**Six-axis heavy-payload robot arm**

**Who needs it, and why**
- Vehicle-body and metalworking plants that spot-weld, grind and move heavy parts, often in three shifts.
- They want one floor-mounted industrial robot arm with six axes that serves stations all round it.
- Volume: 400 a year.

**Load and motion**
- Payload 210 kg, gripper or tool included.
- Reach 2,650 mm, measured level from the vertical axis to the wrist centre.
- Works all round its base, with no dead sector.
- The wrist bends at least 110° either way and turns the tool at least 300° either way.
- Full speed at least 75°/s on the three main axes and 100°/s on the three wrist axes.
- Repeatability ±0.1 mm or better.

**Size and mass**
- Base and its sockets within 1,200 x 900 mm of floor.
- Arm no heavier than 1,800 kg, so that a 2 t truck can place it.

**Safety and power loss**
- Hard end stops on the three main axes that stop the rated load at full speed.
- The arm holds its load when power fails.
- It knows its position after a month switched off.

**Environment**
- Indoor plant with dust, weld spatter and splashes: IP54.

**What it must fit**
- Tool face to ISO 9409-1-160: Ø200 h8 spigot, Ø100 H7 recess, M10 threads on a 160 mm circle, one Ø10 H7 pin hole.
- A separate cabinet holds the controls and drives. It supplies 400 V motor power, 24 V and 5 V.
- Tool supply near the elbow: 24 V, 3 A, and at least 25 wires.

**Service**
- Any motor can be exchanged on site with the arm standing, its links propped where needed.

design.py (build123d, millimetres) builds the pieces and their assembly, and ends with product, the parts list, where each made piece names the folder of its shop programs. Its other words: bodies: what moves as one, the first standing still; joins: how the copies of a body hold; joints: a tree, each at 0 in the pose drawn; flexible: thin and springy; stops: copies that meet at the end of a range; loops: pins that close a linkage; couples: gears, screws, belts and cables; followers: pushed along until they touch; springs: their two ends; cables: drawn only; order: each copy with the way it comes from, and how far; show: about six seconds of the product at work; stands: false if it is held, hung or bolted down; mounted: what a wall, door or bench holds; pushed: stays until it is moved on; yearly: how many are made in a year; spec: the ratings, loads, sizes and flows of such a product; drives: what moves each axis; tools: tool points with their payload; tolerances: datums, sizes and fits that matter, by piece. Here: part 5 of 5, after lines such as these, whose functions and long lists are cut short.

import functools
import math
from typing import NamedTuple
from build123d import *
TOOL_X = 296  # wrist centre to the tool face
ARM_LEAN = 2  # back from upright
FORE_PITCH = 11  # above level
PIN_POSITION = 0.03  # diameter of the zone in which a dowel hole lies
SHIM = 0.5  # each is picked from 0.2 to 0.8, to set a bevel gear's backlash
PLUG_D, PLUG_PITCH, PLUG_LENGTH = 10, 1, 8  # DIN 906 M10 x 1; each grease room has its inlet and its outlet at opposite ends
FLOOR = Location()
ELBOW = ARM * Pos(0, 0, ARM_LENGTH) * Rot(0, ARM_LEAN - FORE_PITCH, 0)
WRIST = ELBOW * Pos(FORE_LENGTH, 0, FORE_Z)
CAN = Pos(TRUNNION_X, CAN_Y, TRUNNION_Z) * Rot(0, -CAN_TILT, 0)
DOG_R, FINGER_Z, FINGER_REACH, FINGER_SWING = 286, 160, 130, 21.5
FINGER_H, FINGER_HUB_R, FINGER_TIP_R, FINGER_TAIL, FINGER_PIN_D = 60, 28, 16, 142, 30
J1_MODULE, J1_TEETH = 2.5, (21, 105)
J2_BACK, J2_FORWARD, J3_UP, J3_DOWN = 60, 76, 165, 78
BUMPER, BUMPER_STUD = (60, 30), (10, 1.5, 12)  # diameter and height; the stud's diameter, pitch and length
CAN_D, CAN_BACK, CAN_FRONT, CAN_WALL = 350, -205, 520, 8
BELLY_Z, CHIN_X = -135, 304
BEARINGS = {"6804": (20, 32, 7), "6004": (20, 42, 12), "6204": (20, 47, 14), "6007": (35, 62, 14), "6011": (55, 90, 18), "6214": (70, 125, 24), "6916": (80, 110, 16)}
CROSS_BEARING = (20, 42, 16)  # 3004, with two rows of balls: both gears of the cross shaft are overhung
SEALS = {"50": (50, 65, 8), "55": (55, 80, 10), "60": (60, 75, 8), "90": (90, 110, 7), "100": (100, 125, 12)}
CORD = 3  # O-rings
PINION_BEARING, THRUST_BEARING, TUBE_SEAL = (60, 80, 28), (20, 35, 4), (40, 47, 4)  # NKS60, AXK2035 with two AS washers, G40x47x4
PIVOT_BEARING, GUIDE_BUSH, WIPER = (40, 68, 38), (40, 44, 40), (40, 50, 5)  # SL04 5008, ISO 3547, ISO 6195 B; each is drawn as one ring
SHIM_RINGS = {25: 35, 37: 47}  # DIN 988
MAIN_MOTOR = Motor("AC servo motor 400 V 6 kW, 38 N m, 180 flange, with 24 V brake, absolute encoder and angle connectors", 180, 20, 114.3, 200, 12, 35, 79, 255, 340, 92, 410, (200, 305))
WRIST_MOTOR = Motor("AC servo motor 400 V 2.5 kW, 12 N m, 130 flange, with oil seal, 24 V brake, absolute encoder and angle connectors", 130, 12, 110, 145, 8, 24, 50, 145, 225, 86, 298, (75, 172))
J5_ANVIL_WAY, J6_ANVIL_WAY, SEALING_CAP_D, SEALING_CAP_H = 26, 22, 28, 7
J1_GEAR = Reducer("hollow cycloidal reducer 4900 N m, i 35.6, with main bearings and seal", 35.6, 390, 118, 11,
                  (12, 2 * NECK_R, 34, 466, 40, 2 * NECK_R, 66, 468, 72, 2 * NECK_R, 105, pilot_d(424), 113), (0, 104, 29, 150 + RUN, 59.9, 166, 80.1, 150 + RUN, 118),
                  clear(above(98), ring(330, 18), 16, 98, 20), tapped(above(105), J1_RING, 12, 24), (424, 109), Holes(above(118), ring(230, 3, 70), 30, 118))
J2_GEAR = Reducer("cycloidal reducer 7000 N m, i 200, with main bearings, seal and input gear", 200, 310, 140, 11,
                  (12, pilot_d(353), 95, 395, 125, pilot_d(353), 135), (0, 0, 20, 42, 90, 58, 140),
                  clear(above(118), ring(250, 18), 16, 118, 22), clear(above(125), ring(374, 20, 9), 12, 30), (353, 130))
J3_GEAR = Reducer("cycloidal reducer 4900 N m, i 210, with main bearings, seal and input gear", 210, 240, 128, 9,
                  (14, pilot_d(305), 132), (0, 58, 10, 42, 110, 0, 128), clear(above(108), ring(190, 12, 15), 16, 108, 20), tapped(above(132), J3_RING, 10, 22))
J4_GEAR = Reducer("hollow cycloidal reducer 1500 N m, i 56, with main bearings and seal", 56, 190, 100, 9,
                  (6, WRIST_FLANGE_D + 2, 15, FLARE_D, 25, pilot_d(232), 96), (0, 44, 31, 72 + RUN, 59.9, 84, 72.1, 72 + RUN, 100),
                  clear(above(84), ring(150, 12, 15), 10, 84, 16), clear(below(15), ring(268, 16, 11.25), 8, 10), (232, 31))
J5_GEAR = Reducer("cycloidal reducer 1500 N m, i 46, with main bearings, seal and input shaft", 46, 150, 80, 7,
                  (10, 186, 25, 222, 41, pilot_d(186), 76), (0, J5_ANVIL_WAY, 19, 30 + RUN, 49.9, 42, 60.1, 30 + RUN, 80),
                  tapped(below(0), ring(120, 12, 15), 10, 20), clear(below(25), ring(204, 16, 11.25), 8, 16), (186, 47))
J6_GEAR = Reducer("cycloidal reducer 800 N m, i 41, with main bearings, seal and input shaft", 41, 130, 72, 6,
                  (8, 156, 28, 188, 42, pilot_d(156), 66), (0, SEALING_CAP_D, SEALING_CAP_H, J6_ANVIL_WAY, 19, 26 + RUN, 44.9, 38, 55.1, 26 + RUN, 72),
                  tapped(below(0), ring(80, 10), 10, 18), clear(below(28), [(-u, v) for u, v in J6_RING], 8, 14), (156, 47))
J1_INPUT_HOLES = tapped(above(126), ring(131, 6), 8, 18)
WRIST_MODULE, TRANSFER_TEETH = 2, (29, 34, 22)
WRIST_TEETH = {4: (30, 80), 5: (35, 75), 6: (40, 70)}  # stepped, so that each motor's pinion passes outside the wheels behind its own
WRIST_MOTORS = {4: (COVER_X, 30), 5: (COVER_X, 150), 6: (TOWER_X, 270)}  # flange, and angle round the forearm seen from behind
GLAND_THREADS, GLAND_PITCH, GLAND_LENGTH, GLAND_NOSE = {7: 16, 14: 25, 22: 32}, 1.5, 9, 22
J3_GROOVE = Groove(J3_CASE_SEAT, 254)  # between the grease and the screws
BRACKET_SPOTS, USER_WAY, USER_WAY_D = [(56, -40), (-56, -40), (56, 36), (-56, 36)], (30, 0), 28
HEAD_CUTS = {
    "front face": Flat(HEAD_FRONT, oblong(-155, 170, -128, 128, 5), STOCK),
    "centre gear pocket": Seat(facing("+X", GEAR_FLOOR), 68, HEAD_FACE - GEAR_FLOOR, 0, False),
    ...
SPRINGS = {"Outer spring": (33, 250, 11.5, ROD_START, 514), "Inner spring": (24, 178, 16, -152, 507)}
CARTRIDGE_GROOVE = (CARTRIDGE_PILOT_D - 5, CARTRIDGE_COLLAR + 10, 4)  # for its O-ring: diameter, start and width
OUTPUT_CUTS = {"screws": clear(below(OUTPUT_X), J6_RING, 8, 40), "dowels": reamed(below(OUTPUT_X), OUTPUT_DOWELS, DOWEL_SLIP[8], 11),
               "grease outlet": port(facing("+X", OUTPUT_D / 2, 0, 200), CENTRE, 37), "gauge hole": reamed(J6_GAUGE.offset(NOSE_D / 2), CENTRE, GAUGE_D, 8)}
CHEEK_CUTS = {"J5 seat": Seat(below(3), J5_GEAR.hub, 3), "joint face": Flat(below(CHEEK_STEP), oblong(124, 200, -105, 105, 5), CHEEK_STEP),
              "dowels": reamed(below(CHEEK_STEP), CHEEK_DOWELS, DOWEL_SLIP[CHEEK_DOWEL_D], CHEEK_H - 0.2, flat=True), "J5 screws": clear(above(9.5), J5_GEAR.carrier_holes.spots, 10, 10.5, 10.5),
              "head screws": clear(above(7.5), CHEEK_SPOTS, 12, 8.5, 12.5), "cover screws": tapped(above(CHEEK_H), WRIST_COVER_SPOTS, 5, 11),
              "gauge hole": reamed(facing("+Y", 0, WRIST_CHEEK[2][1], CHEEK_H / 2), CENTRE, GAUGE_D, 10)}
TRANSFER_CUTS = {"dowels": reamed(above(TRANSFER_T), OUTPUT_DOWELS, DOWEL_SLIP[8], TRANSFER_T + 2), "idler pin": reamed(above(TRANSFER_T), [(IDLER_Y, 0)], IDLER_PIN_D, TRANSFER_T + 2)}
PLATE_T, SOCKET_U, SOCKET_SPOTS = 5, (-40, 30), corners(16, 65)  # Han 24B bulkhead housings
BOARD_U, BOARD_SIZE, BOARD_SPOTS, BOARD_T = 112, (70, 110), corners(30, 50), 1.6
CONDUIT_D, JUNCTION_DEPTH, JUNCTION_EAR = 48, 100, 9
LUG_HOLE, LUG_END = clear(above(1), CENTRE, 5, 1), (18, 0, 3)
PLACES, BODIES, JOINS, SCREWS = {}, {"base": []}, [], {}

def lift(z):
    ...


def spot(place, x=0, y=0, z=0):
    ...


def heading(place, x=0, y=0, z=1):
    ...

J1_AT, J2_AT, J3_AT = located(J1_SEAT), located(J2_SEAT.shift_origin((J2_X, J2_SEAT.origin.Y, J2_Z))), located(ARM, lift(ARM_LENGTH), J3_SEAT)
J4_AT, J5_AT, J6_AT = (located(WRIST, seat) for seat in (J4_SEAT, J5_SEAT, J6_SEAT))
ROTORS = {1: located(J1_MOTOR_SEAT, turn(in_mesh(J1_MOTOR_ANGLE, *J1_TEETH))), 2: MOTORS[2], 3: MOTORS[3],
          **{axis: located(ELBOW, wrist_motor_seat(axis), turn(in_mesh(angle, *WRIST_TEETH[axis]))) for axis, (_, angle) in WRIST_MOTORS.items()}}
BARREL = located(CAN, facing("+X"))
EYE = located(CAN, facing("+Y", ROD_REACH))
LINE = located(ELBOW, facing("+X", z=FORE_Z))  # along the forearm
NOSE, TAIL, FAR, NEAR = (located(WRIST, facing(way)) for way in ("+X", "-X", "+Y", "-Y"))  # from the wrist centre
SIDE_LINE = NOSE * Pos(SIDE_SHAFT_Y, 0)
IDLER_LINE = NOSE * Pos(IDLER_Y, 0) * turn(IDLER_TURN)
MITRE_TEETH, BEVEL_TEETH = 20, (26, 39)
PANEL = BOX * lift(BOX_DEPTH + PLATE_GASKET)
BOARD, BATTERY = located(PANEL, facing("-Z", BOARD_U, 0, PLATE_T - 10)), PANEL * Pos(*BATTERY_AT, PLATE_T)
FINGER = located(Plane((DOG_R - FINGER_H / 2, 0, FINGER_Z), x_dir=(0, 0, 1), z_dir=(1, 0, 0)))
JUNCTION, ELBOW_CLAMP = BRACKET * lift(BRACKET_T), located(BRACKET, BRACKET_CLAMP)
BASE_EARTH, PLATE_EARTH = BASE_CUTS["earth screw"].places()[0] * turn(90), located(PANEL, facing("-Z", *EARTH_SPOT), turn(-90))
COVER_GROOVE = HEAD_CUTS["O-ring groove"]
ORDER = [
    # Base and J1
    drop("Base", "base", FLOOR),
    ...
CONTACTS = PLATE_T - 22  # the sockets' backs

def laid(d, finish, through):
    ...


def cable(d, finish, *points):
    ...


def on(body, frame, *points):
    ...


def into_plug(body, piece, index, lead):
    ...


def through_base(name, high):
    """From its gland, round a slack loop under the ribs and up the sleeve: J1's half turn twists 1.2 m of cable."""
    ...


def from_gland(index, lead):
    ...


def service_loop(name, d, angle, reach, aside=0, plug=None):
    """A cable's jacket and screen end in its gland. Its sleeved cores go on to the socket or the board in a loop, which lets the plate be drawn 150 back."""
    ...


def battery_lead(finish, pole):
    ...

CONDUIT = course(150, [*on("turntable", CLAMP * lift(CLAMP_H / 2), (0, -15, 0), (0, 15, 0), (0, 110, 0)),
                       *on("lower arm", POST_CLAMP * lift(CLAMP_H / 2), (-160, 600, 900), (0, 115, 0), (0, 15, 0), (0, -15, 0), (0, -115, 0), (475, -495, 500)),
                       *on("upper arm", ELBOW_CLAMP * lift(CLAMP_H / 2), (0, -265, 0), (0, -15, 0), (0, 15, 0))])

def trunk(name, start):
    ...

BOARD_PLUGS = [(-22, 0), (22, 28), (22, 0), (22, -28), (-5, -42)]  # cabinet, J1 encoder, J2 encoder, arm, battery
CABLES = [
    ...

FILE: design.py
    cable(4, "green plastic", *on("base", PANEL, (-28, 18, CONTACTS), (-28, 18, -45), (-3, 50, -45)), *on("base", BASE_EARTH, (180, 0, 75), (180, 0, LUG_END[2]), LUG_END)),
    cable(7, "black rubber", *on("base", PANEL, (SOCKET_U[1], 0, CONTACTS), (SOCKET_U[1], 0, -52)), *on("base", BOARD, (*BOARD_PLUGS[0], 45), (*BOARD_PLUGS[0], BOARD_T))),
    *[service_loop("arm power", 10, 168, 150, aside) for aside in (-5.5, 5.5)],
    *[service_loop(name, 10, 194, 150) for name in ("J1 power", "J2 power")],
    service_loop("user", 8, 30, 120),
    *[service_loop(name, d, 25, 100, plug=k + 1) for k, (name, d) in enumerate((("J1 encoder", 6), ("J2 encoder", 6), ("arm signal", 8)))],
    battery_lead("red plastic", -1),
    battery_lead("black plastic", 1),
    cable(14, "black rubber", *through_base("J1 power", 440), *on("turntable", FLOOR, (-4, 100, 450), (50, 255, 520)), *into_plug("turntable", "Main connector", 0, 86)),
    cable(7, "black rubber", *through_base("J1 encoder", 410), *on("turntable", FLOOR, (-14, 100, 410), (76, 235, 500)), *into_plug("turntable", "Main connector", 1, 112)),
    cable(14, "black rubber", *through_base("J2 power", 460), *on("turntable", FLOOR, (0, 70, 470), (130, 304, 540)), *into_plug("turntable", "Main connector", 2, 130)),
    cable(7, "black rubber", *through_base("J2 encoder", 410), *on("turntable", FLOOR, (4, 80, 410), (120, 200, 470), (150, 409, 580)),
          *into_plug("turntable", "Main connector", 3, 110)),
    laid(CONDUIT_D, "black plastic", CONDUIT),
    trunk("arm power", through_base("arm power", 445)),
    trunk("user", through_base("user", 420)),
    trunk("arm signal", through_base("arm signal", 420)),
    cable(14, "black rubber", *from_gland(7, 110), *on("upper arm", ELBOW, (-130, 172, -187)), *into_plug("upper arm", "Main connector", 4, 70)),
    cable(7, "black rubber", *from_gland(3, 150), *on("upper arm", ELBOW, (-160, 212, -130)), *into_plug("upper arm", "Main connector", 5, 100)),
    cable(10, "black rubber", *from_gland(4, 40), *on("upper arm", ELBOW, (-200, 102, -187), (-330, 150, -53)), *into_plug("upper arm", "Wrist connector", 0, 62)),
    cable(7, "black rubber", *from_gland(5, 62), *on("upper arm", ELBOW, (-200, 124, -187), (-330, 180, -53)), *into_plug("upper arm", "Wrist connector", 1, 42)),
    cable(10, "black rubber", *from_gland(0, 50), *on("upper arm", ELBOW, (-170, 112, -161), (-210, 125, 154)), *into_plug("upper arm", "Low connector", 0, 36)),

    cable(7, "black rubber", *from_gland(1, 76), *on("upper arm", ELBOW, (-185, 138, -161), (-307, 138, 163)), *into_plug("upper arm", "Low connector", 1, 27)),
    cable(10, "black rubber", *from_gland(6, 86), *on("upper arm", ELBOW, (-185, 150, -187)), *into_plug("upper arm", "Low connector", 2, 120)),
    cable(7, "black rubber", *from_gland(2, 125), *on("upper arm", ELBOW, (-215, 191, -140)), *into_plug("upper arm", "Low connector", 3, 120)),
    cable(14, "black rubber", *on("upper arm", JUNCTION, (*USER_WAY, -16), (*USER_WAY, -58)), *on("upper arm", ELBOW, (150, 0, -30), (CHIN_X - 9, 0, -30))),
]

# ---------------------------------------------------------------- Product
RED, BLACK = "#e3302b paint", "#2e2e31 paint"
IRON, CAST_ALLOY, ALLOY, GEAR_STEEL, SHAFT_STEEL = "ductile iron", "aluminium A356", "aluminium 6061-T6", "case-hardening steel 16MnCr5", "alloy steel 42CrMo4"


def made(material, finish, *names):
    return {name: {"folder": name.lower().replace(" ", "_"), "material": material, "finish": finish} for name in names}


def bought(name, finish, grams=None, material="steel", holes=None, stud=None):
    """holes: its tapped holes; stud: diameter, pitch and length of a thread that points to -z."""
    threads = [{"male": False, "d": holes.d, "pitch": holes.pitch, "from": spot(p), "to": spot(p, z=-holes.thread)} for p in holes.places()] if holes and holes.thread else []
    threads += [{"male": True, "d": stud[0], "pitch": stud[1], "from": [0, 0, 0], "to": [0, 0, -stud[2]]}] if stud else []
    return {"bought": name, "finish": finish, "material": material, **({"grams": grams} if grams else {}), **({"threads": threads} if threads else {})}


def bought_reducer(axis, gear, finish, case, races, carrier, shaft, shaft_holes=None):
    return {f"J{axis} reducer case": bought(gear.name, finish, case, holes=gear.case_holes), f"J{axis} main bearing": bought(gear.name, "chrome", races),
            f"J{axis} reducer carrier": bought(gear.name, "blackened steel", carrier, holes=gear.carrier_holes), f"J{axis} reducer input": bought(gear.name, "steel", shaft, holes=shaft_holes)}


def bought_motor(kind, size, stator, rotor, brake, encoder):
    return {f"{kind} motor stator": bought(size.name, BLACK, stator), f"{kind} motor rotor": bought(size.name, "steel", rotor, holes=size.end_hole()),
            f"{kind} motor brake": bought(size.name, BLACK, brake), f"{kind} motor encoder": bought(size.name, BLACK, encoder)}


def close_holes(*patterns):
    return {"features": [{"at": spot(place, z=-2), "d": holes.d, "size": "H7", "position": PIN_POSITION} for holes in patterns for place in holes.places()]}


def hinge(name, parent, body, place, axis, *limits):
    return {"name": name, "type": "hinge", "on": parent, "moves": body, "at": spot(place), "axis": axis, **({"range": list(limits)} if limits else {})}


def geared(follows, drive, ratio, *between):
    return {"follows": follows, "drive": drive, "ratio": ratio, "between": list(between)}


def reduced(follows, axis, ratio):
    return {**geared(follows, f"J{axis}", ratio, f"J{axis} reducer input-1", f"J{axis} reducer carrier-1"), "unit": True}


def drive(joint, kind, number, rated, peak, speed, **coupled):
    return {"joint": joint, "by": [f"{kind} motor stator-{number}", f"{kind} motor rotor-{number}"], "rated": rated, "peak": peak, "speed": speed, "brake": True, **coupled}


UP, ACROSS, ALONG = [0, 0, 1], [0, 1, 0], heading(LINE)
J3_POSE = FORE_PITCH - ARM_LEAN

product = {
    "name": "Six-axis industrial robot, 210 kg",
    "yearly": 400,
    "pieces": {
        **made(IRON, RED, "Turntable", "Lower arm", "Balancer can", "Elbow housing", "Forearm", "Motor plate"),
        **made(IRON, BLACK, "Base", "Wrist body", "Tilt housing"),
        **made(CAST_ALLOY, RED, "Gear cover"),
        **made("cast iron", BLACK, "Connector box"),
        **made(GEAR_STEEL, "steel", "J1 pinion", "Centre gear", "J4 pinion", "J5 pinion", "J6 pinion", "J4 gear", "J5 gear", "J6 gear", "Output gear", "Idler gear", "Idler pin", "Side shaft",
               "J6 wrist shaft"),
        **made(SHAFT_STEEL, "steel", "J4 shaft", "J5 shaft", "J5 wrist shaft", "Cross shaft", "Stub axle", "Trunnion pin", "Rod pin"),
        **made(SHAFT_STEEL, "blackened steel", "Rod eye", "Stop finger", "Finger pin"),
        **made(SHAFT_STEEL, RED, "Tool flange", "Stop dog", "J2 stop pin", "J3 stop pin"),
        **made("steel C45", "steel", "J6 shaft", "Bearing cartridge", "Nose cap", "Piston", "Rod guide", "Cable sleeve", "Pinion spacer", "Cross spacer", "Side spacer", "Bearing retainer"),
        **made("hardened shaft steel", "chrome", "Balancer rod"),
        **made("spring steel", "blackened steel", *SPRINGS),
        **made(ALLOY, RED, "Axle cap", "Trunnion cap", "Can cover", "Output housing"),
        **made(ALLOY, BLACK, "Wrist cover"),
        **made("structural steel S355", "steel", "Bearing keeper"),
        **made("steel DC01", "steel", "Cartridge shim"),
        **made("structural steel S355", BLACK, "Wrist cheek", "Harness post", "Post plate", "Elbow bracket"),
        **made("structural steel S355", RED, "Transfer cover"),
        **made("structural steel S355", "zinc steel", "Connector plate"),
        **made("rubber NBR", "black rubber", "Box gasket"),
        **made("foam", "black rubber", "Plate gasket"),
        **made("FR4", "green plastic", "Backup board"),
        **bought_motor("Main", MAIN_MOTOR, 17000, 9000, 4000, 700),
        **bought_motor("Wrist", WRIST_MOTOR, 5500, 2800, 1700, 500),
        "Main connector": bought(MAIN_MOTOR.name, BLACK, 200),
        "Wrist connector": bought(WRIST_MOTOR.name, BLACK, 130),
        "Low connector": bought(WRIST_MOTOR.name, BLACK, 100),
        **bought_reducer(1, J1_GEAR, RED, 28000, 1900, 58000, 6500, J1_INPUT_HOLES),
        **bought_reducer(2, J2_GEAR, "blackened steel", 18000, 1500, 66000, 1100),
        **bought_reducer(3, J3_GEAR, RED, 18000, 800, 33000, 3800),
        **bought_reducer(4, J4_GEAR, RED, 7500, 650, 14000, 1100),
        **bought_reducer(5, J5_GEAR, BLACK, 4500, 300, 9500, 500),
        **bought_reducer(6, J6_GEAR, "blackened steel", 2600, 200, 6300, 400),
        **{f"J{axis} O-ring": {"bought": f"ORING {gear.ring_bore()}x{CORD}"} for axis, gear in ((1, J1_GEAR), (2, J2_GEAR), (4, J4_GEAR), (5, J5_GEAR), (6, J6_GEAR))},
        **{f"Bearing {number} {side}": bought("ball bearing {}-2RS C3, {} x {} x {}".format(number, *size), "chrome") for number, size in BEARINGS.items() for side in ("inner", "outer")},
        **{f"Bearing 3004 {side}": bought("double-row angular contact ball bearing 3004-2RS, {} x {} x {}".format(*CROSS_BEARING), "chrome") for side in ("inner", "outer")},
        "J3 O-ring": {"bought": f"ORING {J3_GROOVE.bore}x{CORD}"},
        "Cover O-ring": {"bought": f"ORING {COVER_GROOVE.bore}x{CORD}"},
        "Cartridge O-ring": {"bought": f"ORING {CARTRIDGE_GROOVE[0]}x{CORD}"},
        "Needle bearing HK2216": bought("drawn cup needle bearing HK2216-2RS", "chrome"),
        "Needle bearing HK2020": bought("drawn cup needle bearing HK2020-2RS", "chrome"),
        "Needle bearing HK1616": bought("drawn cup needle bearing HK1616", "chrome"),
        "Pinion bearing": bought("needle roller bearing NKS60, {} x {} x {}".format(*PINION_BEARING), "chrome"),
        "Thrust bearing": bought("axial bearing AXK2035 between two hardened AS2035 washers", "chrome"),
        "Pivot bearing": bought("sealed full-complement roller bearing SL04 5008-PP with grease groove, {} x {} x {}".format(*PIVOT_BEARING), "chrome"),
        "Guide bush": bought("self-lubricating PTFE-lined wrapped bush ISO 3547, {} x {} x {}".format(*GUIDE_BUSH), "bronze"),
        "Rod wiper": bought("press-in rod wiper, {} x {} x {}".format(*WIPER), "black rubber", material="rubber NBR"),
        "Tube seal": bought("radial shaft lip seal G {} x {} x {}".format(*TUBE_SEAL), "black rubber", material="rubber NBR"),
        **{f"Lip seal {bore}": bought("radial shaft seal DIN 3760, {} x {} x {}".format(*size), "black rubber", material="rubber FKM") for bore, size in SEALS.items()},
        "Sealing cap": bought(f"gearbox end cap seal, rubber-covered steel, {SEALING_CAP_D} x {SEALING_CAP_H}", "black rubber", material="rubber NBR"),
        "Mitre gear": bought("hardened zerol mitre gear, module 2.5, 20 teeth, bore 20 with keyway", "steel"),
        "Bevel pinion": bought("hardened zerol bevel pinion, module 3, 26 teeth, bore 35 with keyway", "steel"),
        "Bevel wheel": bought("hardened zerol bevel gear, module 3, 39 teeth, bore 25 with keyway", "steel"),
        **SCREWS,
        **{name: SCREWS[name] | {"finish": RED} for name in ("Screw M10x35", "Red screw M8x25", "Red screw M10x30")},
        "Cover screw": {"bought": "ISO10642 M5x16", "finish": BLACK},
        "Set screw M10x25": {"bought": "ISO4026 M10x25"},
        "Bracket screw": {"bought": "ISO10642 M8x20", "finish": "blackened steel"},
        "Earth lug": bought("ring lug DIN 46234, 5-6", "zinc steel", 2, "copper"),
        "Dowel 8x20": {"bought": "ISO2338 8x20"},
        "Dowel 8x24": {"bought": "ISO2338 8x24"},
        "Dowel 16x40": bought("hardened dowel pin ISO 8734, 16 x 40", "steel"),
        **{name: bought(f"retaining ring (circlip) DIN {norm}, spring clip {size}", "blackened steel", material="spring steel") | {"flexible": True}
           for name, norm, size in (("Circlip", 471, "20 x 1.2"), ("Circlip 25", 471, "25 x 1.2"), ("Circlip 35", 471, "35 x 1.5"), ("Circlip 90", 472, "90 x 3"))},
        **{f"Shim ring {d}": bought(f"shim washer DIN 988, {d} x {outer} x {SHIM}", "steel") for d, outer in SHIM_RINGS.items()},
        "Standoff": {"bought": "STANDOFF M3x10"},
        "Key 6x6": bought("parallel key DIN 6885, 6 x 6 x 20", "steel"),
        "Key 8x7": bought("parallel key DIN 6885, 8 x 7 x 20", "steel"),
        "Key 10x6": bought("parallel key DIN 6885-3, 10 x 6 x 22", "steel"),
        "Grease plug": bought("sealing plug DIN 906, M10 x 1", "blackened steel", stud=(PLUG_D, PLUG_PITCH, PLUG_LENGTH)),
        "Bumper": bought("polyurethane stop buffer {} x {}, 92 Shore A, with steel striker plate and M10 stud".format(*BUMPER), "#c0281e plastic", 240, "TPU", stud=BUMPER_STUD),
        "Vent plug": bought("breather plug 90", "black rubber", 40, "rubber NBR"),
        "Blanking plug": bought("blanking grommet 72", "black rubber", 70, "rubber EPDM"),
        "Cable clamp": bought("split clamp DIN 3015 for 48 conduit", "black plastic", 110, "PA6"),
        **{f"Gland M{m}": bought(f"EMC cable gland M{m} x 1.5, IP68, with strain relief", "zinc steel", 3 * m, "brass", stud=(m, GLAND_PITCH, GLAND_LENGTH)) for m in GLAND_THREADS.values()},
        "Sleeve seal": bought("split press seal 90 for seven cables, with strain relief", "black rubber", 350, "rubber EPDM"),
        "Sleeve bush": bought("edge protection bush for a 90 bore", "black plastic", 30, "PA6"),
        "Junction box": bought("closed terminal box IP65, gasketed lid, twelve glands, terminals 500 V 57 A, signals behind a partition", BLACK, 1600, "aluminium"),
        "User socket": bought("32-pin circular flange socket, 60 V 3 A", RED, 80, "aluminium"),
        "Power socket": bought("keyed bulkhead socket Han 24B, modular, 690 V 40 A, six motors, brakes and earth", "aluminium", 450, "aluminium"),
        "Signal socket": bought("keyed bulkhead socket Han 24B, 108 signal contacts", "aluminium", 400, "aluminium"),
        "Battery": bought("primary lithium cell 3.6 V 19 Ah in a panel holder with gasket and screw cap, IP67, fused, with two leads", "black plastic", 160, "ABS"),
    },
    "bodies": BODIES,
    # glue is retaining compound in a round seat, or sealant under a cap. Screws are class 12.9, set with thread locker; the gear cover, both sides of the
    # transfer cover and of the elbow bracket, the reducers' output faces and threads that open into a grease room or the connector box get liquid gasket
    "joins": JOINS,
    "joints": [
        hinge("J1", "base", "turntable", J1_AT, UP, -180, 180),
        hinge("J2", "turntable", "lower arm", J2_AT, ACROSS, ARM_LEAN - J2_BACK, ARM_LEAN + J2_FORWARD),
        hinge("J3", "lower arm", "upper arm", J3_AT, ACROSS, J3_POSE - J3_UP, J3_POSE + J3_DOWN),
        hinge("J4", "upper arm", "wrist", J4_AT, ALONG, -355, 355),
        hinge("J5", "wrist", "tilt head", WRIST, ACROSS, -125, 125),
        hinge("J6", "tilt head", "flange", J6_AT, ALONG, -355, 355),
        hinge("J1 input", "turntable", "J1 input", J1_AT * lift(70), UP),
        hinge("J1 rotor", "turntable", "J1 rotor", ROTORS[1], UP),
        hinge("J2 rotor", "turntable", "J2 rotor", ROTORS[2], ACROSS),
        hinge("J3 rotor", "upper arm", "J3 rotor", ROTORS[3], ACROSS),
        *[hinge(f"J{axis} rotor", "upper arm", f"J{axis} rotor", ROTORS[axis], ALONG) for axis in WRIST_MOTORS],
        # The J5 and J6 shafts run in bearings inside one another and in the wrist; their turn is counted from the upper arm
        *[hinge(f"J{axis} shaft", "upper arm", f"J{axis} shaft", LINE, ALONG) for axis in WRIST_MOTORS],
        hinge("J5 input", "wrist", "J5 input", J5_AT * lift(55), ACROSS),
        hinge("cross shaft", "tilt head", "cross shaft", FAR * lift(60), ACROSS),  # its bearings are in the wrist body, on the J5 axis
        hinge("side shaft", "tilt head", "side shaft", SIDE_LINE * lift(100), ALONG),
        hinge("idler", "tilt head", "idler", IDLER_LINE * lift(170), ALONG),
        hinge("J6 input", "tilt head", "J6 input", J6_AT * lift(50), ALONG),
        hinge("balancer", "turntable", "balancer", CAN, ACROSS, -13, 13),
        {**hinge("balancer rod", "balancer", "balancer rod", BARREL * lift(CAN_FRONT), heading(BARREL), -5, 165), "type": "slide"},
        hinge("stop finger", "base", "stop finger", FINGER * lift(FINGER_H / 2), heading(FINGER), -FINGER_SWING, FINGER_SWING),
    ],
    "stops": [{"joint": "stop finger", "at": way * FINGER_SWING, "between": [f"Bumper-{k}", "Base-1"]} for k, way in ((1, -1), (2, 1))],
    "loops": [{"between": ["balancer rod", "lower arm"], "at": spot(EYE), "axis": ACROSS}],
    "followers": [{"joint": "stop finger", "between": ["Stop finger-1", "Stop dog-1"], "pushed": True}],
    "couples": [
        reduced("J1 input", 1, J1_GEAR.ratio),
        geared("J1 rotor", "J1 input", -J1_TEETH[1] / J1_TEETH[0], "J1 pinion-1", "Centre gear-1"),
        reduced("J2 rotor", 2, J2_GEAR.ratio),
        reduced("J3 rotor", 3, -J3_GEAR.ratio),
        reduced("J4 shaft", 4, -J4_GEAR.ratio),
        reduced("J5 input", 5, J5_GEAR.ratio),
        # The J5 shaft also turns once with each turn of J4, and the J6 shaft with J4 and with J5; a couple names one driver
        geared("J5 shaft", "J5 input", -BEVEL_TEETH[1] / BEVEL_TEETH[0], "Bevel pinion-1", "Bevel wheel-1"),
        reduced("J6 input", 6, J6_GEAR.ratio),
        geared("idler", "J6 input", -TRANSFER_TEETH[0] / TRANSFER_TEETH[1], "Idler gear-1", "Output gear-1"),
        geared("side shaft", "idler", -TRANSFER_TEETH[1] / TRANSFER_TEETH[2], "Side shaft-1", "Idler gear-1"),
        geared("cross shaft", "side shaft", 1, "Mitre gear-1", "Mitre gear-4"),
        geared("J6 shaft", "cross shaft", 1, "Mitre gear-3", "Mitre gear-2"),
        *[geared(f"J{axis} rotor", f"J{axis} shaft", -wheel / pinion, f"J{axis} pinion-1", f"J{axis} gear-1") for axis, (pinion, wheel) in WRIST_TEETH.items()],
    ],
    "springs": [{"copy": f"{name}-1", "from": ["balancer rod", spot(BARREL, z=spring[3])], "to": ["balancer", spot(BARREL, z=spring[4])]} for name, spring in SPRINGS.items()],
    # Overall ratios 178, 200, 210, 149, 148 and 95, with the motors at their top speed of 3000 rpm. The J6 motor turns with J4 as well as J5
    "drives": [drive("J1", "Main", 1, 4900, 12250, 100), drive("J2", "Main", 2, 6000, 17500, 90), drive("J3", "Main", 3, 4900, 11000, 85),
               drive("J4", "Wrist", 2, 1300, 3600, 120), drive("J5", "Wrist", 3, 1300, 3600, 120, **{"with": "J4"}), drive("J6", "Wrist", 1, 750, 1900, 190, **{"with": "J5"})],
    "tools": [{"on": "Tool flange-1", "at": spot(NOSE, z=TOOL_X), "payload_kg": 210}],
    "cables": CABLES,
    "order": ORDER,
    # Both dowels of a pair carry load, so neither is relieved: each piece's holes are spotted, drilled and reamed on the mill in one set-up, and measured
    "tolerances": {"Tilt housing": close_holes(*[HEAD_CUTS[name] for name in ("J6 dowels", "idler pin", "cheek dowels")]), "Transfer cover": close_holes(*TRANSFER_CUTS.values()),
                   "Output housing": close_holes(OUTPUT_CUTS["dowels"]), "Wrist cheek": close_holes(CHEEK_CUTS["dowels"])},
    "show": [{"move": {"J1": -45, "J2": 38, "J3": 8, "J5": 55}, "seconds": 1.2},
             {"move": {"J1": -20, "J2": 0, "J3": -10, "J5": 100, "J6": 90}, "seconds": 1},
             {"move": {"J1": 50, "J2": -15, "J3": 10, "J4": 90, "J5": -30, "J6": 180}, "seconds": 1.4},
             {"move": {"J1": 80, "J2": 45, "J3": 0, "J4": 0, "J5": 56, "J6": 0}, "seconds": 1.3},
             {"move": {"J1": 0, "J2": 0, "J3": 0, "J5": 0}, "seconds": 1.3}],
    "stands": False,
    "mounted": ["Base-1"],
    "spec": {"grams": 1400000, "volts": 400, "ip": 54, "mates": [["Tool flange-1", "PCD 160"]]},
}
